I visited a small maker that sells ready-to-fly FPV aircraft from a web catalogue to racing and freestyle pilots and flying clubs. They want a 3.5 inch FPV quadcopter with 720p digital video, about 1,000 a year.

**Flight**
- Mass without battery: 190 g at most.
- Payload: a stripped action camera of 40 g and a strapped-on four-cell pack (14.8 V, 850 mAh) of up to 100 g and 75 x 35 x 35 mm, with an XT30 plug.
- Thrust: at least four times the weight with all that aboard.
- Power: 500 W in hard flying. Endurance: 9 minutes of gentle flight.
- The pilot sets the flight camera by hand between level and 40° up. No propeller may show in a picture 140° wide.

**Use**
- It flies outdoors in dry weather, lands on grass and concrete, and crashes often. A broken rotor support must be changed at the field without opening the body.
- With propellers on, it goes into a case compartment of 260 x 210 x 65 mm.

**Must fit**
- Stock three-blade 89 mm propellers: 1.5 mm pilot, two M2 screws 5 mm apart.
- The trade's motor pattern: four M2 on a 9 mm circle.
- Their video kit: camera 14 mm wide with M2 side threads; transmitter 29 x 30 x 13 mm, M2 on 20 x 20 mm; antenna with a 4 mm stem and a plug on its lead.
- Their receiver, 10 x 11 x 3.5 mm, with its aerial on the board. It should sit protected. Some pilots swap it for one with two whip aerials.
- The action camera's two fingers and M5 cross screw.

The maker has the usual workshop for this trade: lathes, mills, routers, sheet metal work, several kinds of printer, moulding presses and board assembly. Outside firms cast, forge, extrude, stamp, grind, plate and wind for it, and stock parts come from catalogues.

# The design

## What the flying asks

At the mass limit the aircraft takes off at 190 + 100 + 40 = 330 g, or 3.2 N. Four times that is 13 N, so each rotor must lift 3.2 N. I aim for 4 N each, 16 N in all. Everything aboard then presses on its seat with five to six times its weight, so I allow 6 N for the pack and 2.5 N for the action camera. Crashes come on top, and for those I plan soft ends and quick repair.

## Propellers out of the picture

The lens sits about 80 mm ahead of the centre. A square X on a 170 mm diagonal puts the front rotors 60 mm out and 60 mm forward. With the camera level, their discs then begin 64° off the axis, so only 128° is clear.

I spread the front rotors to 72 mm out and 47 mm forward, and put the rear ones 69.5 mm out and 47 mm back. The diagonal stays 170 mm. The discs now begin 81° off the axis, which leaves 162° clear. Front and rear rotors stand 94 mm apart, so 88.8 mm propellers pass with 5 mm between their tips.

## The frame

| Choice | Taken | Rejected | Why |
|---|---|---|---|
| Rotor layout | wide front arms | square X | 128° of clear picture against 140° asked |
| Arms | four separate, clamped | one piece with the bottom plate | one broken arm would mean stripping the whole aircraft |
| Laminate | phenolic | carbon fibre | carbon is several times stiffer, but it conducts beside bare solder joints and screens the receiver's aerial between the plates |
| Boards | low, between the arm clamps | above the clamps | raised by 3 mm, the stack's lock nuts would leave 1.1 mm under the top plate, where the battery strap passes |
| Motor winding | 4,000 rpm/V | 2,500 rpm/V | 2,500 x 14.8 V = 37,000 rpm unloaded, with nothing left for load |

Two 2 mm plates stand 20 mm apart on eight aluminium standoffs and form a shallow box. The arms are 3.5 mm thick, 6.8 mm wide where they are free and 9.2 mm wide at the clamp. The rear arm is the longer lever: 4 N x 60.5 mm over 9.2 x 3.5²/6 mm³ gives 13 MPa, against roughly 100 MPa for the laminate.

Stiffness is the price. At a modulus of about 7 GPa the rear motor rises 1.7 mm at full thrust, from 4 x 60.5³/(3 x 7,000 x 24.3).

A 2 mm brace clamps each pair of arms to the bottom plate. The outer bolts enter from above, beside the top plate, and the inner ones from below. So an arm comes off with the body shut, while the opposite arm's bolts still hold the brace.

## Four newtons from a 14 mm stator

An 89 mm disc needs 66 W of ideal power for 4 N. At 60% efficiency that is 110 W, or 28 mN m at 37,000 rpm. A 4,000 rpm/V motor gives 2.4 mN m per ampere, so 12.5 A gives 30 mN m. Each speed controller channel is rated 20 A. Direct drive needs no gears.

The stator is 14 mm across and 4 mm tall, wound for 185 W. The rotor turns outside it with a 0.15 mm air gap: twelve magnets in a steel flux ring, under an aluminium bell. Two 2 x 5 x 2.5 mm bearings, 6.5 mm apart between centres, carry a 2 mm shaft. A clip under the lower bearing takes the lift, and a collar on the upper one takes the push of a landing.

## Boards in a 37 mm bay

The speed controller is 33 mm long and lies with its underside 0.1 mm above the level of the arms' tops. The clamps therefore stop 2 mm short of each end of it, so that it can move on its silicone dampers. The flight controller sits above it on the same four screws. The transmitter has the rear bay.

## Soft where it lands, rigid where it films

Guards under the motors, camera brackets, receiver bridge and tail mount are TPU. Together that is 8,000 mouldings a year, and the rings that grip the standoffs need the same 0.15 mm of stretch every time. Soft material under a motor screw would creep and let it loosen, so each screw draws tight on a steel sleeve and the guard is only nipped by 0.2 mm.

The action camera's mount must not nod, so it is PETG. It is printed standing on its rear edge, and the layers run up the three prongs that the clamp screw bends.

| Pieces | Material | Process | What it asks of the shape |
|---|---|---|---|
| Plates, braces, arms | phenolic laminate | drilled and routed | flat, with rounded inside corners |
| Guards, brackets, bridge, tail mount | TPU | injection moulded | draft on the deep walls |
| Action camera mount | PETG | printed | supports behind the prongs only |
| Standoffs | aluminium 6061-T6 | turned, tapped, anodised | plain bar, 3.5 mm |
| Motor bases, bells | aluminium 7075-T6 | turned, milled, anodised | fits on turned faces |
| Flux rings | steel 11SMnPb30 | turned, blackened | bored in one chucking |
| Shafts | stainless steel 420 | turned, hardened, ground | collar faces ground too |
| Boards | FR4 | etched and assembled | 20 x 20 mm holes |
| Propellers, stators, magnets, bearings, video kit, receiver, fasteners | various | bought | stock sizes |

## Wires

Three 1.4 mm wires run from each motor along the top of its arm, under a wrap of cloth tape, and over the brace to the speed controller. The battery leads leave through a notch in the top plate's tail. The camera's cable lies low, which leaves the way under the top plate free for the battery strap.

## Building and mending

The motors are built and balanced first. Then come the bottom plate, arms, braces and standoffs, then guards and motors. Boards, transmitter, antenna and camera follow, then the top plate and action camera mount, and the propellers last.

To change an arm, the pilot cuts the tape, takes out four motor screws and two clamp bolts, and draws the arm out sideways. The motor stays soldered to its wires. The front arm, turned over, serves the other side, and so does the rear arm.

## Check against the brief

The model that follows doesn't yet have the fuse, deeper guards and board lacquer called for below, which holds up its release.

- **Mass:** met, 171 g against 190 g at most.
- **Payload:** met for room and plate strength. The 75 mm pack has 102 mm behind the action camera mount, and 50 mm between the propellers for its 35 mm width. Its 6 N puts 14 MPa on the top plate (6 x 56.5/4 over 8.8 x 2²/6 mm³), against roughly 100 MPa. The action camera shifts the balance 9 mm forward (40 g x 66.5 mm / 311 g), which the pack, set back, makes up only in part. Handling is to be tested.
- **Landings and crashes:** to be tested.
- **Thrust:** 16 N against 3.05 N (311 g) is 5.2 times the weight. Met on these figures in bursts; the 4 N is to be tested. Eased back to 30 A, the motors lift about 11.4 N (16 N x (30/50)^(2/3)), or 3.7 times the weight, so long full-throttle runs miss the four times asked. Holding that takes 33 A, so it hangs on the plug too.
- **500 W:** missed as a continuous rating. It draws 34 A, more than the XT30 plug is rated to carry continuously. A full pack lasts about 90 s at that power, so the plug's heating is to be tested before release. The flight controller times every draw above the plug's 30 A and, after as long as that test allows, eases the motors back to 30 A, or 444 W, which costs thrust in long full-throttle runs. Holding 500 W needs a plug rated for at least 34 A. The brief fixes the XT30, so the maker must say whether bursts are enough; that is still to be asked.
- **9 minutes:** to be tested. Hovering takes 22 W of ideal power, about 56 W in all at 45% efficiency with the electronics. Four fifths of a 12.6 Wh pack then lasts nearly 11 minutes.
- **Picture:** met for the propellers, about 162° at every tilt. At 40° the nose corners of the top plate and of the action camera mount do show at the sides of a picture 140° wide.
- **Tilt:** met, from level to 40°. With the camera at half the standoffs' height, the lens would clear the top plate's edge by less than 0.1 mm at 40°. The brackets hold it 1 mm lower, which adds 0.8 mm of clearance (1 mm x cos 40°). Set higher, the camera tilts less.
- **Case:** met, 233 x 185 x 54 mm including antenna and propeller tips, in 260 x 210 x 65 mm.
- **Field repair:** met, six screws with the body shut.
- **Fits:** met for propellers (1.5 mm pilot, M2 5 mm apart), motor pattern (M2 on 9 mm), video kit (14 mm camera, 20 x 20 mm screws, 4 mm stem), action camera (3.2 mm gaps, M5), the receiver under the top plate, and two whip aerials at the tail.

Weak spots, all still open:
- The rear arms will ring near 60 Hz with about 15 g of motor, propeller and guard at their ends, which the flight controller's filters must handle. If they can't in flight tests, the arms must get thicker.
- The screw heads under the belly clear a flat floor by only 0.2 mm, so they touch on rough ground. The guards must get deeper.
- In the bell, 0.5 mm of metal separates the shaft's bore from each propeller thread. Its stress from press fit and screws has to be worked out.
- The boards are open to damp and must be lacquered, and there is no fuse or switch. The pilot disarms by radio and pulls the plug. A short could set the pack alight, so the red battery lead must get a fuse, a need that is missed so far. Its size has to be worked out, to carry full throttle, 50 A at 14.8 V (4 x 12.5 A) and more from a fresh pack at 16.8 V, yet open on a short; it adds a little weight.

design.py (build123d, millimetres) builds the pieces and their assembly, and ends with product, the parts list, where each made piece names the folder of its shop programs. Its other words: bodies: what moves as one, the first standing still; joins: how the copies of a body hold; joints: a tree, each at 0 in the pose drawn; holds_by: the pair that keeps a setting, or hand, or load; cables: drawn only; order: each copy with the way it comes from, and how far; show: about six seconds of the product at work; in_place: wound, tied or threaded where it sits; yearly: how many are made in a year; spec: the ratings, loads, sizes and flows of such a product; drives: what moves each axis; tools: tool points with their payload; balances: it walks, flies, swims or balances. Part 1 of 2:

FILE: design.py
"""The nose points to -y; the aircraft's left side is +x."""

import math
from collections import namedtuple

from build123d import *


# ---------------------------------------------------------------- frame
PLATE = 2
ARM_THICK = 3.5
STANDOFF_D, STANDOFF_LENGTH = 3.5, 20
STANDOFF_THREAD = 5.5
Z_BOTTOM = 1.5
Z_DECK = Z_BOTTOM + PLATE
Z_ARM = Z_DECK + ARM_THICK
Z_BRACE = Z_ARM + PLATE
Z_TOP = Z_DECK + STANDOFF_LENGTH
Z_ROOF = Z_TOP + PLATE
M2, M2_PITCH, M2_CLEAR = 2, 0.4, 2.2
HEAD_D, HEAD_HIGH, HEAD_SEAT = 3.5, 1.3, 4.2
NOSE_POST, FRONT_POST, MID_POST, TAIL_POST = (12.25, -78), (12.25, -49.5), (12.25, 7), (9.25, 44.5)
POSTS = [(side * x, y) for x, y in (NOSE_POST, FRONT_POST, MID_POST, TAIL_POST) for side in (1, -1)]
PRESS_NUT_HOLE, PRESS_NUT_KNURL, PRESS_NUT_SHANK, PRESS_NUT_FLANGE = 3.2, 3.28, 1.5, 1

# An arm: its motor's place, its heading, and where along it (from the motor) the brace ends and the outer bolt stands.
Arm = namedtuple("Arm", "x y heading root bolt inner_bolt")
FRONT = Arm(72, -47, -7.5, -42.5, -49, (7.6, -42.3))
REAR = Arm(69.5, 47, 45, -60.5, -67, (5, 1.5))
ARM_HALF, ROOT_HALF, ARM_TAPER = 3.4, 4.6, 18
ARM_GAP = 0.1  # each arm root stops so far from the middle
MOTOR_CIRCLE = 9  # the standard face of a 1404 motor: 4 x M2 on a 9 mm circle
MOTOR_HOLES = [(MOTOR_CIRCLE / 2 * math.cos(math.radians(angle)), MOTOR_CIRCLE / 2 * math.sin(math.radians(angle))) for angle in range(45, 360, 90)]
CLIP_RELIEF = 4.8
BAY_FRONT, BAY_REAR = -38.9, -1.9


def on_arm(arm, along, across=0):
    """A point of the left arm in the aircraft's plan."""
    c, s = math.cos(math.radians(arm.heading)), math.sin(math.radians(arm.heading))
    return arm.x + along * c - across * s, arm.y + along * s + across * c


def from_motor(arm, x, y):
    """A point of the aircraft's plan, along and across the left arm."""
    c, s = math.cos(math.radians(arm.heading)), math.sin(math.radians(arm.heading))
    return (x - arm.x) * c + (y - arm.y) * s, (y - arm.y) * c - (x - arm.x) * s


# Outlines are corners (x, y, radius) of the +x half; the motor pad's, in the arm's own axes, are of the +y half.
MOTOR_PAD = [(7.6, 2.6, 2), (10.9, 5.9, 0.5), (5.8, 8.4, 2), (0, 6.5, 8), (-6.5, 8, 2), (-9.5, 4.8, 4), (-16, ARM_HALF, 12)]
# An arm's root: the edge toward the nose and the edge toward the tail, each from the middle outward.
ROOTS = {
    FRONT: ([(0, -47.3, 0), (14, -47.3, 5)], [(0, BAY_FRONT, 0), (16, BAY_FRONT, 2), (21, -35, 2)]),
    REAR: ([(0, BAY_REAR, 0), (14.7, BAY_REAR, 1.2), (19, -6.2, 0.6), (22.8, -6.2, 0.6)], [(0, 4.8, 0), (20.8, 4.8, 1.2)]),
}
OUTER_BOLTS = [(side * x, y) for x, y in (on_arm(arm, arm.bolt) for arm in (FRONT, REAR)) for side in (1, -1)]
INNER_BOLTS = [(side * x, y) for x, y in (FRONT.inner_bolt, REAR.inner_bolt) for side in (1, -1)]  # from below, so that an arm comes off with the body shut
NOSE = [(5, -74, 1.2), (10.4, -81.2, 1.5), (13.6, -81.2, 2), (15.3, -78.6, 2.5), (15.1, -74.6, 3), (11.2, -69.5, 4)]
TOP_OUTLINE = NOSE + [
    (11.2, -54.5, 2), (15.2, -51.5, 2.5), (15.2, -47.5, 2.5), (11.2, -44.5, 2),
    (11.2, 2, 2), (15.2, 5, 2.5), (15.2, 9, 2.5), (10.3, 12.3, 2),
    (10.3, 33, 8), (12.6, 40, 8), (12.4, 47.7, 3), (6.6, 47.7, 2.6), (5.2, 39.5, 6), (2.6, 35.8, 3),
]
BOTTOM_OUTLINE = [
    (5.5, -76, 5), (9.4, -80.9, 2), (15.6, -80.9, 3), (17.5, -74.5, 3), (12, -66, 6), (11.5, -55.5, 2), (15, -52.5, 2), (15.4, -47.6, 1.2),
    (*on_arm(FRONT, FRONT.root, -ROOT_HALF), 0.5), (*on_arm(FRONT, FRONT.root, ROOT_HALF), 0.5), (21, -35, 2), (13, -33.5, 2), (13, -16, 2),
    (*on_arm(REAR, REAR.root, -ROOT_HALF), 0.5), (*on_arm(REAR, REAR.root, ROOT_HALF), 0.5), (20.8, 4.8, 1.2), (15.2, 4.8, 1.2), (15.2, 9, 2),
    (13, 11.5, 2), (13, 47.7, 3), (6, 47.7, 2), (4, 45, 2),
]
HEX_FLATS, HEX_CORNER = 6.8, 0.8
HEX_FIRST, HEX_ROW, HEX_PAIR, HEX_ROWS = -34.3, 8.4, 4.9, 6
HEX_NOSE = -48.5
CROSS_Y, CROSS_LONG, CROSS_WIDE = 23.6, 5.3, 3.2  # the rear opening: four hexagons that run together
TOP_VENTS = [(0, HEX_NOSE)] + [(x, HEX_FIRST + row * HEX_ROW) for row in range(HEX_ROWS) for x in ((0,) if row % 2 else (-HEX_PAIR, HEX_PAIR))]
CROSS = [(0, CROSS_Y - CROSS_LONG), (-CROSS_WIDE, CROSS_Y), (CROSS_WIDE, CROSS_Y), (0, CROSS_Y + CROSS_LONG)]
BOTTOM_VENTS = [(0, y) for y in (-65, -55, -25, -15, 20.5, 30.5)]

# ---------------------------------------------------------------- motor 1404, 4000 rpm/V; heights from its mounting face
BASE_THICK, BASE_LEG, BASE_HUB_D = 2, 4, 8
TUBE_D, TUBE_TOP, TUBE_BREAK, SHOULDER_D = 6.4, 9, 0.2, 6.9
BEARING_BORE, BEARING_D, BEARING_WIDE, LAND_D = 2, 5, 2.5, 4.2  # ball bearing MR52ZZ
BALLS, BALL_D, BALL_PATH = 7, 0.8, 1.72
SEAT_D, SEAT_BREAK, JOURNAL_D = BEARING_D - 0.01, 0.2, BEARING_BORE - 0.01  # the bearings are pressed in, and the shaft slides through them
STATOR_D, STATOR_HIGH, STATOR_Z, TEETH = 14, 4, 3.6, 9
GLUE_GAP = 0.04
AIR_GAP, MAGNETS, MAGNET_ARC, MAGNET_HIGH = 0.15, 12, 23, 4.2
BELL_D, RING_WALL, RING_Z, RING_HIGH = 18, 0.8, 3, 5.5
RING_BORE = BELL_D - 2 * RING_WALL
RIM_Z = RING_Z + RING_HIGH
SPIGOT, SPIGOT_BORE, SPIGOT_PRESS, SPIGOT_LEAD = 0.8, 15, 0.03, (0.12, 0.3)  # pressed into the flux ring as far as the rim
COMB, COMB_PLAY = 1, 1.3  # the spigot ends in teeth that space the magnets, each within so many degrees
MAGNET_TOP = RIM_Z - SPIGOT
MAGNET_Z, COMB_Z = MAGNET_TOP - MAGNET_HIGH, MAGNET_TOP - COMB
RING_BREAK = 0.15
PUTTY_ARC, PUTTY_THICK = 30, 0.8  # the balancer gives each rotor's dab its place and size
SHIM = 0.3  # picked in steps of 0.05 for the end play
COLLAR_D, COLLAR = 2.8, 0.3  # the shaft is pressed into the bell up to its collar, which rests on the upper bearing's inner ring
BELL_UNDER = TUBE_TOP + COLLAR
RIM_TOP, CONE_TOP, BELL_TOP, BOSS_D = 9.7, 11.2, 12, 8.6
VENTS, VENT_WIDE, VENT_FROM, VENT_TO = 12, 2, 5.5, 6.4
SHAFT_PRESS, SHAFT_LEAD, SHAFT_BREAK, BORE_BREAK = 0.02, (0.08, 0.3), 0.2, 0.15
SEAT_TOP = BELL_TOP - 0.1
SHAFT_END, PILOT_D, PILOT_LONG = -1.6, 1.5, 3.5
CLIP_GROOVE_D, CLIP_GROOVE, CLIP_THICK, END_PLAY = 1.5, 0.5, 0.4, 0.05  # E-clip DIN 6799 1.5
CLIP_Z = -SHIM - END_PLAY - CLIP_THICK
WIRE_D = 1.4
WIRE_Z = WIRE_D / 2 + 0.05
LEAD_AT, SLEEVE_FROM, SLEEVE_TO, SLEEVE_WALL = -5.5, -14.5, -8, 0.2

# ---------------------------------------------------------------- propeller 3520: 89 mm, three blades; a propeller maker's stock size, which pilots replace as it breaks
BLADES, HUB_D, HUB_HIGH, HUB_DRAFT = 3, 11.6, 5, 1
PROP_CIRCLE = 5  # T-mount: two M2, 5 apart, round a 1.5 pilot; the hub has a spare pair across them
PROP_HOLES = [(0, side * PROP_CIRCLE / 2) for side in (1, -1)]
ROOT_BLEND = 0.8
CHORD_STEPS, CHORD_FULLNESS = [0, 0.15, 0.4, 0.7, 1], [0, 0.8, 1, 0.62, 0]
# Sections of the anticlockwise blade: radius, leading edge (y, z), trailing edge (y, z), thickness, camber, thickness of the rounded edges.
BLADE = [
    (2.5, 3.4, 3.1, -3.5, 0.9, 2.1, 0, 0.9),
    (7.5, 4.1, 3.5, -4.8, 0.7, 1.7, 0, 0.6),
    (12.5, 4.8, 3.8, -5.5, 0.6, 1.3, 0, 0.35),
    (19, 5.4, 4, -4.8, 0.7, 1.05, 0.05, 0.25),
    (25, 5.4, 3.9, -3.8, 1.2, 0.9, 0.1, 0.25),
    (31, 4.7, 3.6, -3, 1.6, 0.75, 0.1, 0.25),
    (36.5, 3.5, 3.2, -2.5, 1.9, 0.6, 0.1, 0.25),
    (41, 2.1, 2.8, -2.2, 2, 0.5, 0.05, 0.25),
    (44.4, 0.2, 2.4, -2.1, 2, 0.35, 0.02, 0.25),
]
# Each rotor: its arm, its side, its hand from above (1 anticlockwise), and the heading of one blade.
ROTORS = {"front left": (FRONT, 1, -1, 192.5), "front right": (FRONT, -1, 1, -29), "rear left": (REAR, 1, 1, 256), "rear right": (REAR, -1, -1, -42)}

# ---------------------------------------------------------------- guards, brackets and mounts
DRAFT = 0.5
GUARD_TOP, GUARD_CHAMFER, GUARD_SEAT = 6.25, 1.2, 2
# Each motor screw is drawn tight on a flanged steel sleeve that stands on the arm; the guard is only nipped, and the screw's tip stays 0.8 under the winding.
LIMITER_D, LIMITER_FLANGE_D, LIMITER_FLANGE, GUARD_SQUEEZE = 3.2, 4.6, 0.4, 0.2
LIMITER_LONG = Z_DECK - GUARD_SEAT - GUARD_SQUEEZE
Z_MOTOR_SCREW = Z_DECK - LIMITER_LONG - LIMITER_FLANGE
GUARD_OUTLINE = [(19, 1.8, 3), (13, 7, 8), (6, 10.3, 4), (0, 8.4, 8), (-7, 10, 2.5), (-10.2, 5.9, 3), (-19, 3.8, 2)]
GUARD_POCKET = [(16.6, 1, 1), (11.3, 6, 1), (5.8, 8.65, 2), (0, 6.75, 8), (-6.6, 8.25, 2), (-8.9, 5.8, 0), (-10.5, 11, 0), (-21, 11, 0)]
GUARD_WINDOW = [(16, 0.7, 0.5), (11.7, 4.2, 0.6)]
SLEEVE_D, SLEEVE_BORE = 6.4, STANDOFF_D - 0.15  # each ring stretches over its standoff, and slides on it under about 8 N
SLEEVE_CLEAR, SLEEVE_HIGH = STANDOFF_D + 0.2, STANDOFF_LENGTH + 0.2  # the tail's long sleeves slip on, and the top plate nips them
CAMERA_WIDE, CAMERA_DEEP, CAMERA_Y, CAMERA_Z, CAMERA_TILT = 14, 8, -69.5, 12.5, 20  # nano camera: 14 wide, M2 side threads; 1 below the standoffs' middle, so that the lens clears the top plate at 40 degrees
BRACKET_HIGH, BRACKET_SLOT, BRACKET_BACK, BRACKET_THICK, BRACKET_GRIP = 10.6, 5.6, -63, 5.6, 3.5
BRIDGE_RING, BRIDGE_THICK, BRIDGE_FROM, BRIDGE_TO = 2.8, 1.6, -52.5, -40.5
MOUNT_BASE, MOUNT_PAD, MOUNT_BACK, MOUNT_HALF = 2, 3, -54.5, 10.4
MOUNT_SCREWS = [(side * 7.1, -57.8) for side in (1, -1)]  # behind the cheeks, into press nuts under the top plate
RIB_FOOT, RIB_HIGH, RIB_WIDE = (7.1, -70.6), 4.5, 4.4  # a rib runs from each cheek down to its ear
CLAMP_Y, CLAMP_Z, PRONG_R = -66.5, 39.5, 5.6
PRONG, PRONG_GAP, CHEEK = 3, 3.2, 4.8  # action camera mount: 3 mm fingers, M5 screw
CLAMP_HALF = PRONG / 2 + PRONG_GAP + CHEEK
M5_CLEAR, CLAMP_NUT_FLANGE = 5.3, (10, 1.3)
CLAMP_NUT_HOLE, CLAMP_NUT_KNURL, CLAMP_NUT_LONG = 6.4, 6.48, 4.5  # a free-running flanged insert, melted into the cheek from outside
ANTENNA_RISE, ANTENNA_FOOT, ANTENNA_LENGTH, ANTENNA_STEM = 40, (47.5, 14), 54.5, 4
ANTENNA_GRIP, ANTENNA_TUBE_D = 14, 7
ANTENNA_BORE, ANTENNA_FLOOR, ANTENNA_LEAD_HOLE = ANTENNA_STEM - 0.15, 1.5, 3  # the tube stretches round the stem, which stands on its floor; lead and plug pass through
AERIAL_X, AERIAL_TUBE_D, AERIAL_BORE, AERIAL_LENGTH = 5.2, 3.8, 2, 11
TAIL_WEB = (46, 50, 18)
SKID_FROM, SKID_TO, SKID_END, SKID_HIGH = 8, 12.8, 66.5, (2.6, 10)

# ---------------------------------------------------------------- boards and units
STACK_Y, STACK_PATTERN = (BAY_FRONT + BAY_REAR) / 2, 20  # 20 x 20 stack, M2
STACK_HOLES = [(sx * STACK_PATTERN / 2, sy * STACK_PATTERN / 2) for sx in (1, -1) for sy in (1, -1)]
BOARD, BOARD_HOLE, BOARD_CORNER = 1.6, 3, 1.5
ESC_SIZE, FC_SIZE = (29, 33), (28, 29)
NUT_HIGH, DAMPER_D, DAMPER_SHORT, DAMPER_LONG, DAMPER_SQUEEZE = 1.6, 4.6, 2, 2.6, 0.3
Z_ESC = Z_DECK + NUT_HIGH + DAMPER_SHORT
Z_FC = Z_ESC + BOARD + 2 * DAMPER_LONG
PHASE_X, PHASE_Y, PHASE_HOLE = (7.4, 10, 12.6), 14.7, 1.6
BATTERY_PAD, BATTERY_HOLE = (4.3, 14.2), 2.6
CAP_D, CAP_LONG, CAP_LEGS, CAP_LEG_Y, CAP_HOLE, CAP_FRONT = 8, 11.5, 3.5, 15.1, 1, -1.8
FOAM_PAD = (5, 6, 1)
Z_CAP, Z_RECEIVER = Z_BRACE + FOAM_PAD[2] - 0.4 + CAP_D / 2, Z_TOP - BRIDGE_THICK - FOAM_PAD[2]
RECEIVER_PADS, RECEIVER_HOLE = [(-12.6, y) for y in (-5.4, -3.6, -1.8, 0)], 0.8
SOCKET_HIGH, SOCKET_DEEP, PLUG_OUT, PLUG_GRIP = 2.9, 4.3, 1.4, 0.04  # JST SH, 1 mm pitch
SOCKET_SET_BACK = 0.7
USB_SIZE, USB_OUT = (7.34, 8.94, 3.26), 0.6  # USB-C receptacle
USB_X = FC_SIZE[0] / 2 + USB_OUT - USB_SIZE[0] / 2
USB_PEGS, USB_PEG_HOLE = [(USB_X - 2.6, y) for y in (2.89, -2.89)], 0.65
VIDEO_Y, VIDEO_SIZE = 25.5, (29, 30, 13)
VIDEO_BOARDS, VIDEO_BOARD, VIDEO_INSET, VIDEO_NOTCH = (3, 8.8), 1.2, 0.6, (5.6, 4.4)  # two boards between heat spreaders; a notch lays the solder pads bare
UFL_AT, UFL_D, UFL_HIGH = (5.1, 12.6), 2, 1.2  # the antenna's U.FL socket, on the upper board in a second notch
UFL_PLUG_D, UFL_PLUG_HIGH, UFL_PLUG_LONG, UFL_LEAD_Z, COAX_D = 2.6, 2.3, 2.5, 1.7, 0.8
RECEIVER_Y, RECEIVER_SIZE = -46.5, (10, 11, 3.5)
XT30_AT, XT30_RISE, XT30_LONG, XT30_PINS = (0.3, 58.2, 32), 52, 10.6, 5  # XT30: 10.2 x 5.2, pins 5 apart
TAPE_WIDE, TAPE_THICK, TAPE_FROM = 15, 0.3, 0.6
WIRE_LIFT = 2.1  # the motor wires climb so far under the tape, onto the brace

UP = (Align.CENTER, Align.CENTER, Align.MIN)


def rounded(corners):
    """A flat outline through corners (x, y, radius)."""
    if sum(a[0] * b[1] - b[0] * a[1] for a, b in zip(corners, corners[1:] + corners[:1])) < 0:
        corners = corners[::-1]
    with BuildSketch() as outline:
        Polygon(*[corner[:2] for corner in corners], align=None)
        for x, y, radius in corners:
            if radius:
                fillet(outline.vertices().sort_by_distance((x, y, 0))[0], radius)
    return outline.sketch


def both_sides(half):
    return half + [(-x, y, r) for x, y, r in half[::-1]]


def both_edges(half):
    return half + [(x, -y, r) for x, y, r in half[::-1]]


def turned(profile):
    """A half section (radius, height) to revolve about z."""
    return Plane.XZ * rounded([(*point, 0)[:3] for point in profile])


def upright(faces):
    return faces.filter_by(lambda face: abs(face.normal_at().Z) < 1e-6)


def hexagons(places):
    with BuildSketch() as holes:
        with Locations(*places):
            RegularPolygon(HEX_FLATS / 2, 6, major_radius=False, rotation=30)
        fillet(holes.vertices(), HEX_CORNER)
    return holes.sketch


# ---------------------------------------------------------------- frame
def make_bottom_plate():
    with BuildPart() as plate:
        extrude(rounded(both_sides(BOTTOM_OUTLINE)), PLATE)
        extrude(hexagons(BOTTOM_VENTS), PLATE, mode=Mode.SUBTRACT)
        with Locations(*POSTS, *INNER_BOLTS, *[(x, centre + y) for centre in (STACK_Y, VIDEO_Y) for x, y in STACK_HOLES]):
            Hole(M2_CLEAR / 2)
        with Locations(*OUTER_BOLTS):
            Hole(PRESS_NUT_HOLE / 2)
    return plate.part


def make_top_plate():
    with BuildPart() as plate:
        extrude(rounded(both_sides(TOP_OUTLINE)), PLATE)
        extrude(hexagons(TOP_VENTS), PLATE, mode=Mode.SUBTRACT)  # the cutter rounds the hexagons' corners
        extrude(hexagons(CROSS), PLATE, mode=Mode.SUBTRACT)
        with Locations(*POSTS):
            Hole(M2_CLEAR / 2)
        with Locations(*MOUNT_SCREWS):
            Hole(PRESS_NUT_HOLE / 2)
    return plate.part


def brace(arm):
    ahead, behind = ROOTS[arm]
    half = ahead[1:] + [(*on_arm(arm, arm.root, side * ROOT_HALF), 0.5) for side in (-1, 1)] + behind[:0:-1]
    with BuildPart() as plate:
        extrude(rounded([(x, y - arm.inner_bolt[1], r) for x, y, r in both_sides(half)]), PLATE)
        for (x, y), hole in ((on_arm(arm, arm.bolt), M2_CLEAR), (arm.inner_bolt, PRESS_NUT_HOLE)):
            with Locations((x, y - arm.inner_bolt[1]), (-x, y - arm.inner_bolt[1])):
                Hole(hole / 2)
    return plate.part


def make_front_brace():
    return brace(FRONT)


def make_rear_brace():
    return brace(REAR)


def arm_plate(arm):
    """An arm along x, with its motor at the origin. Turned over, it serves the other side."""
    ahead, behind = ([(*from_motor(arm, max(x, ARM_GAP), y), r or 0.5) for x, y, r in edge] for edge in ROOTS[arm])
    edge = MOTOR_PAD + [(arm.root + ARM_TAPER, ARM_HALF, 20), (arm.root, ROOT_HALF, 1.2)]
    with BuildPart() as plate:
        extrude(rounded(edge + behind[::-1] + ahead + [(x, -y, r) for x, y, r in edge[::-1]]), ARM_THICK)
        with Locations(*MOTOR_HOLES):
            Hole(M2_CLEAR / 2)
        Hole(CLIP_RELIEF / 2)
        with Locations((arm.bolt, 0), from_motor(arm, *arm.inner_bolt)):
            Hole(M2_CLEAR / 2)
    return plate.part


def make_front_arm():
    return arm_plate(FRONT)


def make_rear_arm():
    return arm_plate(REAR)


def make_standoff():
    with BuildPart() as standoff:
        Cylinder(STANDOFF_D / 2, STANDOFF_LENGTH, align=UP)
        chamfer(standoff.edges().filter_by(GeomType.CIRCLE), 0.2)
        with Locations(Plane.XY.offset(STANDOFF_LENGTH), -Plane.XY):
            Hole(M2 / 2, STANDOFF_THREAD)
    return standoff.part


# ---------------------------------------------------------------- guards, brackets and mounts
def make_arm_guard():
    with BuildPart() as guard:
        extrude(rounded(both_edges(GUARD_OUTLINE)), GUARD_TOP)
        chamfer(guard.edges().group_by(Axis.Z)[0], GUARD_CHAMFER)
        extrude(Plane.XY.offset(Z_DECK) * rounded(both_edges(GUARD_POCKET)), GUARD_TOP, mode=Mode.SUBTRACT)
        extrude(rounded(both_edges(GUARD_WINDOW)), Z_DECK, mode=Mode.SUBTRACT)
        draft(upright(guard.faces()), Plane.XY.offset(GUARD_CHAMFER), DRAFT)
        with Locations(-Plane.XY), Locations(*MOTOR_HOLES):
            CounterBoreHole(LIMITER_D / 2, LIMITER_FLANGE_D / 2 + 0.2, GUARD_SEAT)
    return guard.part


def make_camera_bracket():
    """Round the nose standoff at the origin. Turned over, it serves the other side."""
    inner, back, pivot = CAMERA_WIDE / 2 - NOSE_POST[0], BRACKET_BACK - NOSE_POST[1], CAMERA_Y - NOSE_POST[1]
    ring = SLEEVE_D / 2
    with BuildPart() as bracket:
        with BuildSketch():
            Circle(ring)
            add(rounded([(ring, 0, 0), (inner + BRACKET_THICK, back, 1), (inner - 0.1, back, 1), (inner - 0.1, pivot - 3, 2), (-ring * 0.94, -ring * 0.34, 0)]))
        extrude(amount=BRACKET_HIGH / 2, both=True, taper=DRAFT)
        split(bisect_by=Plane.YZ.offset(inner))  # the face that grips the camera has no draft
        Hole(SLEEVE_BORE / 2)
        with Locations((0, -0.3, 0)):
            Box(2 * SLEEVE_D, SLEEVE_D, BRACKET_SLOT, align=(Align.CENTER, Align.MAX, Align.CENTER), mode=Mode.SUBTRACT)
        with Locations(Plane.YZ.offset(inner + BRACKET_GRIP + 4)), Locations((pivot, 0)):
            CounterBoreHole(M2_CLEAR / 2 + 0.1, HEAD_SEAT / 2, 4)
    return bracket.part


def make_receiver_bridge():
    """Hangs under the top plate, whose underside is z = 0."""
    x, y = FRONT_POST
    with BuildPart() as bridge:
        extrude(rounded(both_sides([(x, BRIDGE_FROM - y, 0), (x, 2.5, 0), (7, BRIDGE_TO - y, 1.5)])), -BRIDGE_THICK)
        with BuildSketch(), Locations((x, 0), (-x, 0)):
            Circle(SLEEVE_D / 2)
        extrude(amount=-BRIDGE_RING)
        with Locations((x, 0), (-x, 0)):
            Hole(SLEEVE_BORE / 2)
    return bridge.part


def antenna_plane(x=0, y=0, z=0):
    """Square to the antenna at its foot, with z along the stem."""
    rise = math.radians(ANTENNA_RISE)
    return Plane((x, ANTENNA_FOOT[0] + y, ANTENNA_FOOT[1] + z), (1, 0, 0), (0, math.cos(rise), math.sin(rise)))


def make_tail_mount():
    """Stands on the bottom plate, with the origin between the tail standoffs."""
    x, y = TAIL_POST
    front, back, high = TAIL_WEB
    stem = antenna_plane(0, -y, -Z_DECK)
    with BuildPart() as mount:
        with Locations((x, 0), (-x, 0)):
            Cylinder(SLEEVE_D / 2, SLEEVE_HIGH, align=UP)
        extrude(rounded(both_sides([(x, front - y, 0), (x, back - y, 0)])), high - Z_DECK)
        skid = rounded([(0, 0, 0), (SKID_END - y, 0, 0), (SKID_END - y, SKID_HIGH[0], 1.2), (0, SKID_HIGH[1], 0)])
        for side in (SKID_FROM, -SKID_TO):
            extrude(Plane.YZ.offset(side) * skid, SKID_TO - SKID_FROM)
        with BuildSketch(stem.offset(-ANTENNA_FLOOR)):
            Circle(ANTENNA_TUBE_D / 2)
        extrude(amount=ANTENNA_FLOOR + ANTENNA_GRIP, taper=DRAFT)
        with BuildSketch(stem.offset(1)), Locations((AERIAL_X, 0), (-AERIAL_X, 0)):  # tubes for a receiver's two whip aerials
            Circle(AERIAL_TUBE_D / 2)
        extrude(amount=AERIAL_LENGTH - 1, taper=DRAFT)
        with Locations(stem.offset(ANTENNA_GRIP)):
            CounterBoreHole(ANTENNA_LEAD_HOLE / 2, ANTENNA_BORE / 2, ANTENNA_GRIP)
        with Locations(stem.offset(AERIAL_LENGTH)), Locations((AERIAL_X, 0), (-AERIAL_X, 0)):
            Hole(AERIAL_BORE / 2, AERIAL_LENGTH + 3)
        with Locations((x, 0), (-x, 0)):
            Hole(SLEEVE_CLEAR / 2)
    return mount.part


def make_camera_mount():
    """Rigid, so that the action camera doesn't nod. Stands on the top plate, with the origin under the clamp screw."""
    high = CLAMP_Z - Z_ROOF
    base = [(x, y - CLAMP_Y, r) for x, y, r in NOSE[:-1] + [(MOUNT_HALF, -69, 4), (MOUNT_HALF, MOUNT_BACK, 3)]]
    with BuildPart() as mount:
        for side, thick in ((-CLAMP_HALF, CHEEK), (-PRONG / 2, PRONG), (CLAMP_HALF - CHEEK, CHEEK)):
            with BuildSketch(Plane.YZ.offset(side)):
                with BuildLine():
                    Polyline((PRONG_R, high), (PRONG_R, 0), (-PRONG_R, 0), (-PRONG_R, high))
                    ThreePointArc((-PRONG_R, high), (0, high + PRONG_R), (PRONG_R, high))
                make_face()
            extrude(amount=thick, dir=(1, 0, 0))
        fillet([edge for face in mount.faces().filter_by(Axis.X) for edge in face.edges() if edge.center().Z > 0.1], 0.6)
        extrude(rounded(both_sides(base)), MOUNT_BASE)
        extrude(rounded(both_sides([(CLAMP_HALF - 0.6, -PRONG_R - 1, 0.5), (MOUNT_HALF, -2, 2), base[-1]])), MOUNT_PAD)
        for side in (1, -1):
            foot, ear = (Vector(side * x, y - CLAMP_Y, MOUNT_BASE) for x, y in (RIB_FOOT, NOSE_POST))
            with BuildSketch(Plane(foot, ear - foot, (ear - foot).cross(Vector(0, 0, 1)))):
                Polygon((0, 0), ((ear - foot).length - HEAD_SEAT / 2, 0), (0, RIB_HIGH), align=None)
            extrude(amount=RIB_WIDE / 2, both=True)
        with Locations(*[(x, y - CLAMP_Y) for x, y in POSTS[:2] + MOUNT_SCREWS]):
            Hole(M2_CLEAR / 2 + 0.1)
        with Locations(Plane.YZ), Locations((0, high)):
            Hole(M5_CLEAR / 2)
        with BuildSketch(Plane.YZ.offset(-CLAMP_HALF)), Locations((0, high)):
            Circle(CLAMP_NUT_HOLE / 2)
        extrude(amount=CHEEK, mode=Mode.SUBTRACT)
    return mount.part


# ---------------------------------------------------------------- motor
def base_legs(grow=0):
    with BuildSketch() as legs:
        Circle(BASE_HUB_D / 2 + grow)
        for angle in (45, -45):
            SlotCenterToCenter(MOTOR_CIRCLE, BASE_LEG + 2 * grow, rotation=angle)
    return legs.sketch


def make_motor_base():
    with BuildPart() as base:
        with BuildSketch() as cross:
            add(base_legs())
            fillet(cross.vertices().filter_by(lambda corner: math.hypot(corner.X, corner.Y) < BASE_HUB_D / 2 + 0.1), 1.1)
        extrude(amount=BASE_THICK)
        Cylinder(SHOULDER_D / 2, STATOR_Z, align=UP)
        Cylinder(TUBE_D / 2, TUBE_TOP, align=UP)
        chamfer(base.edges().group_by(Axis.Z)[-1], TUBE_BREAK)
        with Locations(Plane.XY.offset(TUBE_TOP), -Plane.XY):
            CounterBoreHole(LAND_D / 2, SEAT_D / 2, BEARING_WIDE)
            CounterSinkHole(LAND_D / 2, SEAT_D / 2 + SEAT_BREAK, counter_sink_angle=90)
        with Locations(*MOTOR_HOLES):
            Hole(M2 / 2)
    return base.part


def ring_sector(inner, outer, low, high, arc):
    """A part of a ring about z that lies evenly about +x."""
    return revolve(Rot(0, 0, -arc / 2) * turned([(inner, low), (outer, low), (outer, high), (inner, high)]), Axis.Z, arc, mode=Mode.PRIVATE)


def make_bell():
    """The rotor's top, at its height over the motor's mounting face."""
    spigot, (lead_deep, lead_long) = (RING_BORE + SPIGOT_PRESS) / 2, SPIGOT_LEAD
    magnet_seat = ring_sector(STATOR_D / 2, BELL_D / 2, COMB_Z, MAGNET_TOP, MAGNET_ARC + COMB_PLAY)
    with BuildPart() as bell:
        revolve(turned([(0, BELL_UNDER), (SPIGOT_BORE / 2, BELL_UNDER), (SPIGOT_BORE / 2, COMB_Z), (spigot - lead_deep, COMB_Z), (spigot, COMB_Z + lead_long), (spigot, RIM_Z), (BELL_D / 2, RIM_Z),
                        (BELL_D / 2, RIM_TOP), (BOSS_D / 2, CONE_TOP), (BOSS_D / 2, BELL_TOP), (0, BELL_TOP)]), Axis.Z)
        with Locations(-Plane.XY.offset(BELL_UNDER)):
            CounterSinkHole(BEARING_BORE / 2, BEARING_BORE / 2 + BORE_BREAK, counter_sink_angle=90)
        with Locations(*PROP_HOLES):
            Hole(M2 / 2)
        with PolarLocations(0, MAGNETS):
            add(magnet_seat, mode=Mode.SUBTRACT)
        with BuildSketch(), PolarLocations((VENT_FROM + VENT_TO) / 2, VENTS):
            SlotCenterToCenter(VENT_TO - VENT_FROM, VENT_WIDE)
        extrude(amount=BELL_TOP, mode=Mode.SUBTRACT)
    return bell.part


def make_flux_ring():
    with BuildPart() as ring:
        Cylinder(BELL_D / 2, RING_HIGH, align=UP)
        with Locations((0, 0, RING_HIGH)):
            CounterSinkHole(RING_BORE / 2, RING_BORE / 2 + RING_BREAK, counter_sink_angle=90)
    return ring.part


def shaft_profile():
    """The ground outline (radius, height), from the clip's end to the pilot's."""
    journal, seat, (lead_deep, lead_long) = JOURNAL_D / 2, (BEARING_BORE + SHAFT_PRESS) / 2, SHAFT_LEAD
    return [(journal, SHAFT_END), (journal, TUBE_TOP), (COLLAR_D / 2, TUBE_TOP), (COLLAR_D / 2, BELL_UNDER), (seat, BELL_UNDER), (seat, SEAT_TOP - lead_long),
            (seat - lead_deep, SEAT_TOP), (PILOT_D / 2, SEAT_TOP), (PILOT_D / 2, BELL_TOP + PILOT_LONG)]


def make_motor_shaft():
    with BuildPart() as shaft:
        revolve(turned([(0, SHAFT_END), *shaft_profile(), (0, BELL_TOP + PILOT_LONG)]), Axis.Z)
        ends = shaft.edges().filter_by(GeomType.CIRCLE).sort_by(Axis.Z)
        chamfer([ends[0], ends[-1]], SHAFT_BREAK)
        with BuildSketch(Plane.XY.offset(CLIP_Z)):
            Circle(BEARING_BORE)
            Circle(CLIP_GROOVE_D / 2, mode=Mode.SUBTRACT)
        extrude(amount=CLIP_GROOVE, mode=Mode.SUBTRACT)
    return shaft.part


def make_stator_core():
    with BuildPart() as core:
        with BuildSketch():
            Circle(4.2)
            with PolarLocations(5.2, TEETH, 180):
                Rectangle(2.6, 1.4)
            with PolarLocations(6.8, TEETH, 180):
                Rectangle(1, 3.6)
            Circle(STATOR_D / 2, mode=Mode.INTERSECT)
            Circle((TUBE_D + GLUE_GAP) / 2, mode=Mode.SUBTRACT)
        extrude(amount=STATOR_HIGH)
    return core.part


def make_winding():
    with BuildPart() as winding:
        for tooth in range(TEETH):
            with BuildSketch(Plane.YZ.rotated((0, 0, 180 + tooth * 360 / TEETH)).offset(4.25)), Locations((0, STATOR_HIGH / 2)):
                RectangleRounded(3.4, STATOR_HIGH + 2, 1)
                Rectangle(1.4, STATOR_HIGH, mode=Mode.SUBTRACT)
            extrude(amount=2)
        with Locations(*[(LEAD_AT, y, WIRE_Z - STATOR_Z - 0.3) for y in (-1.2, 0, 1.2)]):  # the three phase leads
            Cylinder(0.35, STATOR_Z - WIRE_Z, align=UP)
    return winding.part


def make_magnet():
    with BuildPart() as magnet:
        add(ring_sector(STATOR_D / 2 + AIR_GAP, (RING_BORE - GLUE_GAP) / 2, 0, MAGNET_HIGH, MAGNET_ARC))
    return magnet.part


def make_balancing_putty():
    """In the flux ring's skirt, under the magnets."""
    with BuildPart() as putty:
        add(ring_sector(RING_BORE / 2 - PUTTY_THICK, RING_BORE / 2, RING_Z, MAGNET_Z, PUTTY_ARC))
    return putty.part


def make_bearing_outer():
    with BuildPart() as ring:  # with its two shields and its balls
        revolve(turned([(2.05, 0), (BEARING_D / 2, 0, 0.1), (BEARING_D / 2, BEARING_WIDE, 0.1), (2.05, BEARING_WIDE)]), Axis.Z)
        for z in (0.15, BEARING_WIDE - 0.3):
            with BuildSketch(Plane.XY.offset(z)):
                Circle(2.1)
                Circle(1.52, mode=Mode.SUBTRACT)
            extrude(amount=0.15)
        with Locations((0, 0, BEARING_WIDE / 2)), PolarLocations(BALL_PATH, BALLS):
            Sphere(BALL_D / 2, rotation=(0, 90, 0))
    return ring.part


def make_bearing_inner():
    with BuildPart() as ring:
        Cylinder(1.5, BEARING_WIDE, align=UP)
        Hole(BEARING_BORE / 2)
        with Locations((0, 0, BEARING_WIDE / 2)):
            Torus(BALL_PATH, BALL_D / 2 + 0.01, mode=Mode.SUBTRACT)
    return ring.part


def make_shim():
    with BuildPart() as shim:
        Cylinder(1.6, SHIM, align=UP)
        Hole(BEARING_BORE / 2 + 0.03)
    return shim.part


def make_e_clip():
    with BuildPart() as clip:
        with BuildSketch():
            Circle(2)
            Circle(CLIP_GROOVE_D / 2, mode=Mode.SUBTRACT)
            Polygon((0, -0.62), (2.2, -0.9), (2.2, 0.9), (0, 0.62), align=None, mode=Mode.SUBTRACT)
        extrude(amount=CLIP_THICK)
    return clip.part


# ---------------------------------------------------------------- propeller
def blade_line(row, hand, lift=0, crown=0):
    """Five points from the leading to the trailing edge: the underside, raised by lift, and by crown where the blade is thickest."""
    radius, lead_y, lead_z, trail_y, trail_z, _, camber, _ = row
    return [Vector(radius, hand * (lead_y + (trail_y - lead_y) * t), lead_z + (trail_z - lead_z) * t + camber * 4 * t * (1 - t) + lift + crown * full)
            for t, full in zip(CHORD_STEPS, CHORD_FULLNESS)]


def blade_section(row, hand):
    *_, thick, _, edge = row
    under, over = (Edge.make_spline(line, parameters=CHORD_STEPS) for line in (blade_line(row, hand), blade_line(row, hand, edge, thick - edge)))
    nose, tail = Edge.make_spline([over @ 0, under @ 0], [-(over % 0), under % 0]), Edge.make_spline([under @ 1, over @ 1], [under % 1, -(over % 1)])
    return Face(Wire([under, tail, over, nose]))


def propeller(hand):
    with BuildPart() as blade:
        loft([blade_section(row, hand) for row in BLADE])
    with BuildPart() as prop:
        with BuildSketch(Plane.XY.rotated((0, 0, 180 / BLADES))):
            Circle(HUB_D / 2)
        extrude(amount=HUB_HIGH, taper=HUB_DRAFT)
        with PolarLocations(0, BLADES):
            add(blade.part)
        fillet(prop.faces().filter_by(GeomType.CONE).edges().filter_by(GeomType.BSPLINE), ROOT_BLEND)
        with BuildSketch(Plane.XY.offset(HUB_HIGH)):
            Circle(PILOT_D / 2 + 0.08)
            with PolarLocations(PROP_CIRCLE / 2, 4):
                Circle(M2_CLEAR / 2)
        extrude(amount=-HUB_HIGH, taper=0.7, mode=Mode.SUBTRACT)
    return prop.part


def make_propeller_ccw():
    return propeller(1)


def make_propeller_cw():
    with BuildPart() as prop:
        add(mirror(propeller(1), Plane.XZ, mode=Mode.PRIVATE))
    return prop.part


# ---------------------------------------------------------------- boards
def bare_board(size, wire_holes):
    with BuildPart() as board:
        with BuildSketch():
            RectangleRounded(*size, BOARD_CORNER)
        extrude(amount=BOARD)
        for places, d in [(STACK_HOLES, BOARD_HOLE), *wire_holes]:
            with Locations(*places):
                Hole(d / 2)
    return board.part


def make_speed_controller():
    return bare_board(ESC_SIZE, [([(sx * x, sy * PHASE_Y) for x in PHASE_X for sx in (1, -1) for sy in (1, -1)], PHASE_HOLE),
                                 ([(side * BATTERY_PAD[0], BATTERY_PAD[1]) for side in (1, -1)], BATTERY_HOLE),
                                 ([(side * CAP_LEGS / 2, CAP_LEG_Y) for side in (1, -1)], CAP_HOLE)])


def make_flight_controller():
    return bare_board(FC_SIZE, [(RECEIVER_PADS, RECEIVER_HOLE), (USB_PEGS, USB_PEG_HOLE)])


# ---------------------------------------------------------------- bought pieces
def make_button_screw(length, d=M2, head=HEAD_D, high=HEAD_HIGH, key=1.3):
    with BuildPart() as screw:
        with BuildSketch(Plane.XZ):
            with BuildLine():
                Polyline((0.25 * head, high), (0, high), (0, -length), (0.38 * d, -length), (d / 2, 0.12 * d - length), (d / 2, 0), (head / 2, 0), (head / 2, 0.2 * high))
                RadiusArc((head / 2, 0.2 * high), (0.25 * head, high), -0.55 * head)
            make_face()
        revolve(axis=Axis.Z)
        with BuildSketch(Plane.XY.offset(high)):
            RegularPolygon(key / 2, 6, major_radius=False)
        extrude(amount=-0.7 * high, mode=Mode.SUBTRACT)
    return screw.part


def make_nut(insert=0):
    with BuildPart() as nut:
        with BuildSketch():
            RegularPolygon(2, 6, major_radius=False)
        extrude(amount=NUT_HIGH)
        if insert:
            Cylinder(1.9, NUT_HIGH + insert, align=UP)
            chamfer(nut.edges().group_by(Axis.Z)[-1], 0.3)
        Hole(M2 / 2)
    return nut.part


def make_press_nut():
    with BuildPart() as nut:
        revolve(turned([(M2 / 2, -PRESS_NUT_FLANGE), (2.3, -PRESS_NUT_FLANGE, 0.2), (2.3, 0), (PRESS_NUT_KNURL / 2, 0), (PRESS_NUT_KNURL / 2, PRESS_NUT_SHANK, 0.2), (M2 / 2, PRESS_NUT_SHANK)]), Axis.Z)
    return nut.part


def make_clamp_nut():
    (flange, thick), knurl = CLAMP_NUT_FLANGE, CLAMP_NUT_KNURL / 2
    with BuildPart() as nut:
        revolve(turned([(0, -thick), (flange / 2, -thick, 0.7), (flange / 2, 0), (knurl, 0), (knurl, CLAMP_NUT_LONG, 0.3), (0, CLAMP_NUT_LONG)]), Axis.Z)
        Hole(2.5)
    return nut.part


def make_limiter():
    """The screw's head bears on z = 0."""
    with BuildPart() as limiter:
        Cylinder(LIMITER_FLANGE_D / 2, LIMITER_FLANGE, align=UP)
        Cylinder(LIMITER_D / 2, LIMITER_FLANGE + LIMITER_LONG, align=UP)
        Hole(M2_CLEAR / 2)
    return limiter.part


def make_damper():
    """The board lies on z = 0."""
    r, waist = DAMPER_D / 2, BOARD_HOLE / 2
    with BuildPart() as damper:
        revolve(turned([(M2 / 2 + 0.02, -DAMPER_SHORT), (r, -DAMPER_SHORT, 0.5), (r, 0), (waist, 0), (waist, BOARD), (r, BOARD), (r, BOARD + DAMPER_LONG, 0.5), (M2 / 2 + 0.02, BOARD + DAMPER_LONG)]), Axis.Z)
    return damper.part


def make_socket(ways):
    """Lies on the board, with its mouth at y = 0, facing -y."""
    with BuildPart() as socket:
        Box(ways + 2, SOCKET_DEEP, SOCKET_HIGH, align=(Align.CENTER, Align.MIN, Align.MIN))
        with Locations((0, 0, 0.6)):
            Box(ways + 0.8, SOCKET_DEEP - 1, SOCKET_HIGH - 1, align=(Align.CENTER, Align.MIN, Align.MIN), mode=Mode.SUBTRACT)
        with Locations((0, SOCKET_DEEP, 0)), GridLocations(1, 1, ways, 1):
            Box(0.3, 0.7, 0.3, align=(Align.CENTER, Align.MIN, Align.MIN))
    return socket.part


def make_plug(ways):
    with BuildPart() as plug:
        with Locations((0, 0, 0.6)):
            Box(ways + 0.8 + PLUG_GRIP, SOCKET_DEEP - 1, SOCKET_HIGH - 1, align=(Align.CENTER, Align.MIN, Align.MIN))
            Box(ways + 2, PLUG_OUT, SOCKET_HIGH - 0.7, align=(Align.CENTER, Align.MAX, Align.MIN))
    return plug.part


def make_usb_socket():
    """Lies on the board, with its mouth at x = 0, facing +x."""
    deep, wide, high = USB_SIZE
    with BuildPart() as socket:
        with BuildSketch(Plane.YZ), Locations((0, high / 2)):
            RectangleRounded(wide, high, 1.3)
        extrude(amount=-deep)
        with BuildSketch(Plane.YZ), Locations((0, high / 2)):
            RectangleRounded(wide - 0.6, high - 0.7, 1.1)
            Rectangle(6.7, 0.7, mode=Mode.SUBTRACT)
        extrude(amount=1 - deep, mode=Mode.SUBTRACT)
    return socket.part


def make_capacitor():
    """Lies along y from the origin, with its legs bent down into the speed controller."""
    reach, drop = STACK_Y + CAP_LEG_Y - CAP_FRONT, Z_CAP - Z_ESC + 0.5
    with BuildPart() as capacitor:
        with BuildSketch(Plane.XZ):
            Circle(CAP_D / 2)
        extrude(amount=-CAP_LONG)
        fillet(capacitor.edges().filter_by(GeomType.CIRCLE), 0.5)
        for x in (-CAP_LEGS / 2, CAP_LEGS / 2):
            with BuildLine() as leg:
                FilletPolyline((x, 0.5, 0), (x, reach, 0), (x, reach, -drop), radius=1.2)
            with BuildSketch(Plane.XZ.offset(-0.5)), Locations((x, 0)):
                Circle(0.3)
            sweep(path=leg.line)
    return capacitor.part


def make_video_unit():
    wide, long, high = VIDEO_SIZE
    levels = [0, *(z + side for z in VIDEO_BOARDS for side in (0, VIDEO_BOARD)), high]
    with BuildPart() as unit:
        for k, (z, top) in enumerate(zip(levels, levels[1:])):
            inset = k % 2 * VIDEO_INSET
            with BuildSketch(Plane.XY.offset(z)):
                RectangleRounded(wide - 2 * inset, long - 2 * inset, 3 - inset)
            extrude(amount=top - z)
        chamfer(unit.edges().group_by(Axis.Z)[-1], 0.5)
        with Locations((0, -long / 2, levels[-2])):
            Box(*VIDEO_NOTCH, high, align=(Align.CENTER, Align.MIN, Align.MIN), mode=Mode.SUBTRACT)
        with Locations((UFL_AT[0], long / 2, levels[-2])):
            Box(*VIDEO_NOTCH, high, align=(Align.CENTER, Align.MAX, Align.MIN), mode=Mode.SUBTRACT)
        with Locations((*UFL_AT, levels[-2])):
            Cylinder(UFL_D / 2, UFL_HIGH, align=UP)
        with Locations((0, 0, high)), GridLocations(2.4, 1, 6, 1):
            Box(1.1, long - 9, 1.6, mode=Mode.SUBTRACT)
        with BuildSketch(Plane.YZ.offset(wide / 2)), Locations((2, high / 2)):  # its USB-C port
            SlotOverall(8.4, 2.6)
        extrude(amount=-6, mode=Mode.SUBTRACT)
        with Locations(-Plane.XY), Locations(*STACK_HOLES):
            Hole(M2 / 2, 5.5)
        with Locations((0, 0, high)), Locations(*STACK_HOLES):
            Hole(1.6, 0.8)
    return unit.part


def make_camera():
    """Looks along -y, with its pivot on the x axis."""
    with BuildPart() as camera:
        with BuildSketch(Plane.XZ):
            RectangleRounded(CAMERA_WIDE, CAMERA_WIDE, 1.5)
        extrude(amount=CAMERA_DEEP / 2, both=True)
        chamfer(camera.edges().filter_by(Plane.XZ), 0.6)
        revolve(Rot(90, 0, 0) * turned([(0, 3), (5.3, 3), (5.3, 7.6, 0.3), (4.2, 7.6), (4.2, 8.2), (4.7, 8.2), (4.7, 11, 0.5), (2.2, 11), (2.2, 10.2), (0, 10.2)]), Axis.Y)
        with Locations(Plane.YZ.offset(CAMERA_WIDE / 2), -Plane.YZ.offset(-CAMERA_WIDE / 2)):
            Hole(M2 / 2, 3)
    return camera.part


def make_lens():
    with BuildPart() as lens:
        revolve(Rot(90, 0, 0) * turned([(0, 10.2), (2.15, 10.2), (2.15, 10.6), (1, 10.95, 2), (0, 10.95)]), Axis.Y)
    return lens.part


def make_antenna():
    top = ANTENNA_LENGTH
    with BuildPart() as antenna:
        revolve(turned([(0, 0), (ANTENNA_STEM / 2, 0, 0.3), (ANTENNA_STEM / 2, top - 18.3), (2.9, top - 18.3, 0.3), (3, top - 13, 0.6), (8, top - 10.5, 0.8), (7.8, top, 2), (0, top)]), Axis.Z)
    return antenna.part


def make_antenna_plug():
    """Stands over its socket, with the lead toward +y."""
    with BuildPart() as plug:
        revolve(turned([(0, UFL_HIGH), ((UFL_D - PLUG_GRIP) / 2, UFL_HIGH), ((UFL_D - PLUG_GRIP) / 2, 0.3), (UFL_PLUG_D / 2, 0.3), (UFL_PLUG_D / 2, UFL_PLUG_HIGH, 0.2), (0, UFL_PLUG_HIGH)]), Axis.Z)
        with BuildSketch(Plane.XZ), Locations((0, UFL_LEAD_Z)):
            RectangleRounded(COAX_D + 0.5, COAX_D + 0.1, 0.2)
        extrude(amount=-UFL_PLUG_LONG)
    return plug.part


def make_foam_pad():
    with BuildPart() as pad:
        Box(*FOAM_PAD, align=UP)
    return pad.part


def make_receiver():
    """Hangs from z = 0, with its ceramic aerial underneath."""
    with BuildPart() as receiver:
        with BuildSketch():
            RectangleRounded(*RECEIVER_SIZE[:2], 1)
        extrude(amount=-RECEIVER_SIZE[2])
        with Locations((0, -3, -RECEIVER_SIZE[2])):
            Box(3.2, 3.2, 3, align=(Align.CENTER, Align.CENTER, Align.MAX))
    return receiver.part


def make_battery_plug():
    shell = [(5.1, -2.6, 1.6), (5.1, 2.6, 1.6), (-5.1, 2.6, 0.4), (-5.1, -2.6, 0.4)]
    with BuildPart() as plug:
        extrude(rounded(shell), XT30_LONG)
        with BuildSketch(Plane.XY.offset(XT30_LONG)):
            add(offset(rounded([(x, y, r + 0.5) for x, y, r in shell]), -0.6, mode=Mode.PRIVATE))
        extrude(amount=-6, mode=Mode.SUBTRACT)
        with GridLocations(XT30_PINS, 1, 2, 1):
            Hole(1)
    return plug.part


def make_plug_contact():
    """A pin of the battery plug, with its solder cup below z = 0."""
    with BuildPart() as contact:
        revolve(turned([(0, -0.5), (0.9, -0.5), (0.9, -3), (1.3, -3), (1.3, 0), (1, 0), (1, XT30_LONG - 0.6, 0.6), (0, XT30_LONG - 0.6)]), Axis.Z)
    return contact.part


def make_contact_sleeve():
    with BuildPart() as sleeve:
        revolve(turned([(1.3, 0), (1.3, -3), (1.38, -3), (1.38, -4.4), (1.55, -4.4), (1.6, 0)]), Axis.Z)
    return sleeve.part


def make_lead_sleeve():
    """Heat-shrink round a motor's three wires, on the arm's top."""
    with BuildPart() as sleeve:
        with BuildSketch(Plane.YZ.offset(SLEEVE_FROM)), Locations((0, WIRE_Z + SLEEVE_WALL)):
            SlotCenterToCenter(2 * WIRE_D, 2 * (WIRE_Z + SLEEVE_WALL))
            SlotCenterToCenter(2 * WIRE_D, 2 * WIRE_Z, mode=Mode.SUBTRACT)
        extrude(amount=SLEEVE_TO - SLEEVE_FROM)
    return sleeve.part

def make_tape():
    """Round the arm and its three wires, from the brace's end at the origin; the arm's top is z = 0."""
    def section(along, grow):
        half = ROOT_HALF + (ARM_HALF - ROOT_HALF) * along / ARM_TAPER + 0.02 + grow
        top = WIRE_Z + WIRE_LIFT * (1 - (along - TAPE_FROM) / TAPE_WIDE) + WIRE_D / 2 + 0.15 + grow
        corners = [(half, -ARM_THICK - grow, 0.02 + grow), (half, 0.2 + grow / 2, 0.2 + grow), (1.5 * WIRE_D + 0.1 + grow / 2, top, 0.5 + grow)]
        return Plane.YZ.offset(along) * rounded(both_sides(corners))
    with BuildPart() as tape:
        loft([section(along, TAPE_THICK) for along in (TAPE_FROM, TAPE_FROM + TAPE_WIDE)])
        loft([section(along, 0) for along in (TAPE_FROM, TAPE_FROM + TAPE_WIDE)], mode=Mode.SUBTRACT)
    return tape.part


# ---------------------------------------------------------------- places
def motor_place(arm, side, z=Z_ARM):
    """On the motor's axis, with x outward along the arm."""
    return Location((side * arm.x, arm.y, z), (0, 0, arm.heading if side > 0 else 180 - arm.heading))


OVER = Rot(180, 0, 0)
MOTORS = [motor_place(arm, side) for arm, side, _, _ in ROTORS.values()]
BELLS = [Location((side * arm.x, arm.y, Z_ARM), (0, 0, heading)) for arm, side, _, heading in ROTORS.values()]
HANDS = [hand for _, _, hand, _ in ROTORS.values()]
CAMERA = Location((0, CAMERA_Y, CAMERA_Z), (-CAMERA_TILT, 0, 0))
XT30 = Location(XT30_AT, (XT30_RISE - 90, 0, 0))
ESC_SOCKET = Location((0, STACK_Y - ESC_SIZE[1] / 2 + SOCKET_SET_BACK, Z_ESC + BOARD))
FC_SOCKET = Location((0, STACK_Y - FC_SIZE[1] / 2 + SOCKET_SET_BACK, Z_FC + BOARD))
UFL = Location((UFL_AT[0], VIDEO_Y + UFL_AT[1], Z_DECK + VIDEO_BOARDS[1] + VIDEO_BOARD))
VIDEO_SOCKET = Location((0, STACK_Y + FC_SIZE[1] / 2 - SOCKET_SET_BACK, Z_FC + BOARD), (0, 0, 180))

if __name__ == "__main__":
    screw_6, screw_7, screw_8, screw_20 = (make_button_screw(length) for length in (6, 7, 8, 20))
    front_arm, rear_arm, standoff, guard, bracket, tape = make_front_arm(), make_rear_arm(), make_standoff(), make_arm_guard(), make_camera_bracket(), make_tape()
    base, core, winding, outer, inner = make_motor_base(), make_stator_core(), make_winding(), make_bearing_outer(), make_bearing_inner()
    bell, ring, magnet, shaft, shim, clip = make_bell(), make_flux_ring(), make_magnet(), make_motor_shaft(), make_shim(), make_e_clip()
    prop_cw, prop_ccw, south_magnet, putty, limiter = make_propeller_cw(), make_propeller_ccw(), make_magnet(), make_balancing_putty(), make_limiter()
    press_nut, nut, lock_nut, damper, socket_8, plug_8 = make_press_nut(), make_nut(), make_nut(0.6), make_damper(), make_socket(8), make_plug(8)
    contact, contact_sleeve, lead_sleeve, foam_pad = make_plug_contact(), make_contact_sleeve(), make_lead_sleeve(), make_foam_pad()
    assembly = Compound(children=[
        Location((0, 0, Z_BOTTOM)) * make_bottom_plate(),  # Bottom plate-1
        Location((0, 0, Z_TOP)) * make_top_plate(),  # Top plate-1
        Location((0, FRONT.inner_bolt[1], Z_ARM)) * make_front_brace(),  # Front brace-1
        Location((0, REAR.inner_bolt[1], Z_ARM)) * make_rear_brace(),  # Rear brace-1
        motor_place(FRONT, 1, Z_DECK) * front_arm,  # Front arm-1
        motor_place(FRONT, -1) * OVER * front_arm,  # Front arm-2
        motor_place(REAR, 1, Z_DECK) * rear_arm,  # Rear arm-1
        motor_place(REAR, -1) * OVER * rear_arm,  # Rear arm-2
        *[Location((x, y, Z_BOTTOM)) * press_nut for x, y in OUTER_BOLTS],  # Press nut
        *[Location((x, y, Z_BRACE)) * OVER * press_nut for x, y in INNER_BOLTS],  # Press nut
        *[Location((x, y, Z_TOP)) * press_nut for x, y in MOUNT_SCREWS],  # Press nut
        *[Location((x, y, Z_BRACE)) * screw_8 for x, y in OUTER_BOLTS],  # Screw M2x8
        *[Location((x, y, Z_BOTTOM)) * OVER * screw_8 for x, y in INNER_BOLTS],  # Screw M2x8
        *[Location((x, y, Z_ROOF + MOUNT_BASE)) * screw_8 for x, y in POSTS[:2]],  # Screw M2x8
        *[Location((x, y, Z_DECK)) * standoff for x, y in POSTS],  # Standoff
        *[Location((x, y, Z_BOTTOM)) * OVER * screw_6 for x, y in POSTS],  # Screw M2x6
        *[Location((x, y, Z_ROOF)) * screw_6 for x, y in POSTS[2:]],  # Screw M2x6
        *[Location((x, VIDEO_Y + y, Z_BOTTOM)) * OVER * screw_6 for x, y in STACK_HOLES],  # Screw M2x6
        *[CAMERA * Location((side * (CAMERA_WIDE / 2 + BRACKET_GRIP), 0, 0), (0, side * 90, 0)) * screw_6 for side in (1, -1)],  # Screw M2x6
        *[Location((x, y, Z_ROOF + MOUNT_PAD)) * screw_6 for x, y in MOUNT_SCREWS],  # Screw M2x6
        *[motor * Pos(0, 0, -Z_ARM) * guard for motor in MOTORS],  # Arm guard
        *[motor * Pos(x, y, Z_MOTOR_SCREW - Z_ARM) * limiter for motor in MOTORS for x, y in MOTOR_HOLES],  # Compression limiter
        *[motor * Pos(arm.root, 0, 0) * tape for motor, (arm, *_) in zip(MOTORS, ROTORS.values())],  # Tape
        *[motor * Pos(x, y, Z_MOTOR_SCREW - Z_ARM) * OVER * screw_7 for motor in MOTORS for x, y in MOTOR_HOLES],  # Screw M2x7
        *[motor * base for motor in MOTORS],  # Motor base
        *[motor * Pos(0, 0, STATOR_Z) * core for motor in MOTORS],  # Stator core
        *[motor * Pos(0, 0, STATOR_Z) * winding for motor in MOTORS],  # Stator winding
        *[motor * Pos(0, 0, z) * outer for motor in MOTORS for z in (0, TUBE_TOP - BEARING_WIDE)],  # Bearing outer ring
        *[rotor * Pos(0, 0, z) * inner for rotor in BELLS for z in (0, TUBE_TOP - BEARING_WIDE)],  # Bearing inner ring
        *[rotor * bell for rotor in BELLS],  # Bell
        *[rotor * Pos(0, 0, RING_Z) * ring for rotor in BELLS],  # Flux ring
        *[rotor * Location((0, 0, MAGNET_Z), (0, 0, pole * 360 / MAGNETS)) * magnet for rotor in BELLS for pole in range(0, MAGNETS, 2)],  # Magnet
        *[rotor * Location((0, 0, MAGNET_Z), (0, 0, pole * 360 / MAGNETS)) * south_magnet for rotor in BELLS for pole in range(1, MAGNETS, 2)],  # South magnet
        *[rotor * putty for rotor in BELLS],  # Balancing putty
        *[rotor * shaft for rotor in BELLS],  # Motor shaft
        *[rotor * Pos(0, 0, -SHIM) * shim for rotor in BELLS],  # Shim
        *[rotor * Pos(0, 0, CLIP_Z) * clip for rotor in BELLS],  # E-clip
        *[rotor * Pos(0, 0, BELL_TOP) * prop_cw for rotor, hand in zip(BELLS, HANDS) if hand < 0],  # Propeller CW
        *[rotor * Pos(0, 0, BELL_TOP) * prop_ccw for rotor, hand in zip(BELLS, HANDS) if hand > 0],  # Propeller CCW
        *[rotor * Pos(x, y, BELL_TOP + HUB_HIGH) * screw_7 for rotor in BELLS for x, y in PROP_HOLES],  # Screw M2x7
        *[Location((x, STACK_Y + y, Z_BOTTOM)) * OVER * screw_20 for x, y in STACK_HOLES],  # Screw M2x20
        *[Location((x, STACK_Y + y, Z_DECK)) * nut for x, y in STACK_HOLES],  # Nut
        *[Location((x, STACK_Y + y, Z_ESC)) * damper for x, y in STACK_HOLES],  # Damper
        *[Location((x, STACK_Y + y, Z_FC + BOARD)) * OVER * damper for x, y in STACK_HOLES],  # Damper
        *[Location((x, STACK_Y + y, Z_FC + BOARD + DAMPER_SHORT - DAMPER_SQUEEZE)) * lock_nut for x, y in STACK_HOLES],  # Lock nut
        Location((0, STACK_Y, Z_ESC)) * make_speed_controller(),  # Speed controller-1
        Location((0, STACK_Y, Z_FC)) * make_flight_controller(),  # Flight controller-1
        *[place * socket_8 for place in (ESC_SOCKET, FC_SOCKET)],  # Stack socket
        *[place * plug_8 for place in (ESC_SOCKET, FC_SOCKET)],  # Stack plug
        VIDEO_SOCKET * make_socket(4),  # Video socket-1
        VIDEO_SOCKET * make_plug(4),  # Video plug-1
        Location((FC_SIZE[0] / 2 + USB_OUT, STACK_Y, Z_FC + BOARD)) * make_usb_socket(),  # USB socket-1
        Location((0, REAR.inner_bolt[1], Z_BRACE)) * foam_pad,  # Foam pad-1
        Location((0, CAP_FRONT, Z_CAP)) * make_capacitor(),  # Capacitor-1
        XT30 * make_battery_plug(),  # Battery plug-1
        *[XT30 * Pos(side * XT30_PINS / 2, 0, 0) * contact for side in (-1, 1)],  # Plug contact
        XT30 * Pos(-XT30_PINS / 2, 0, 0) * contact_sleeve,  # Red sleeve-1
        XT30 * Pos(XT30_PINS / 2, 0, 0) * contact_sleeve,  # Black sleeve-1
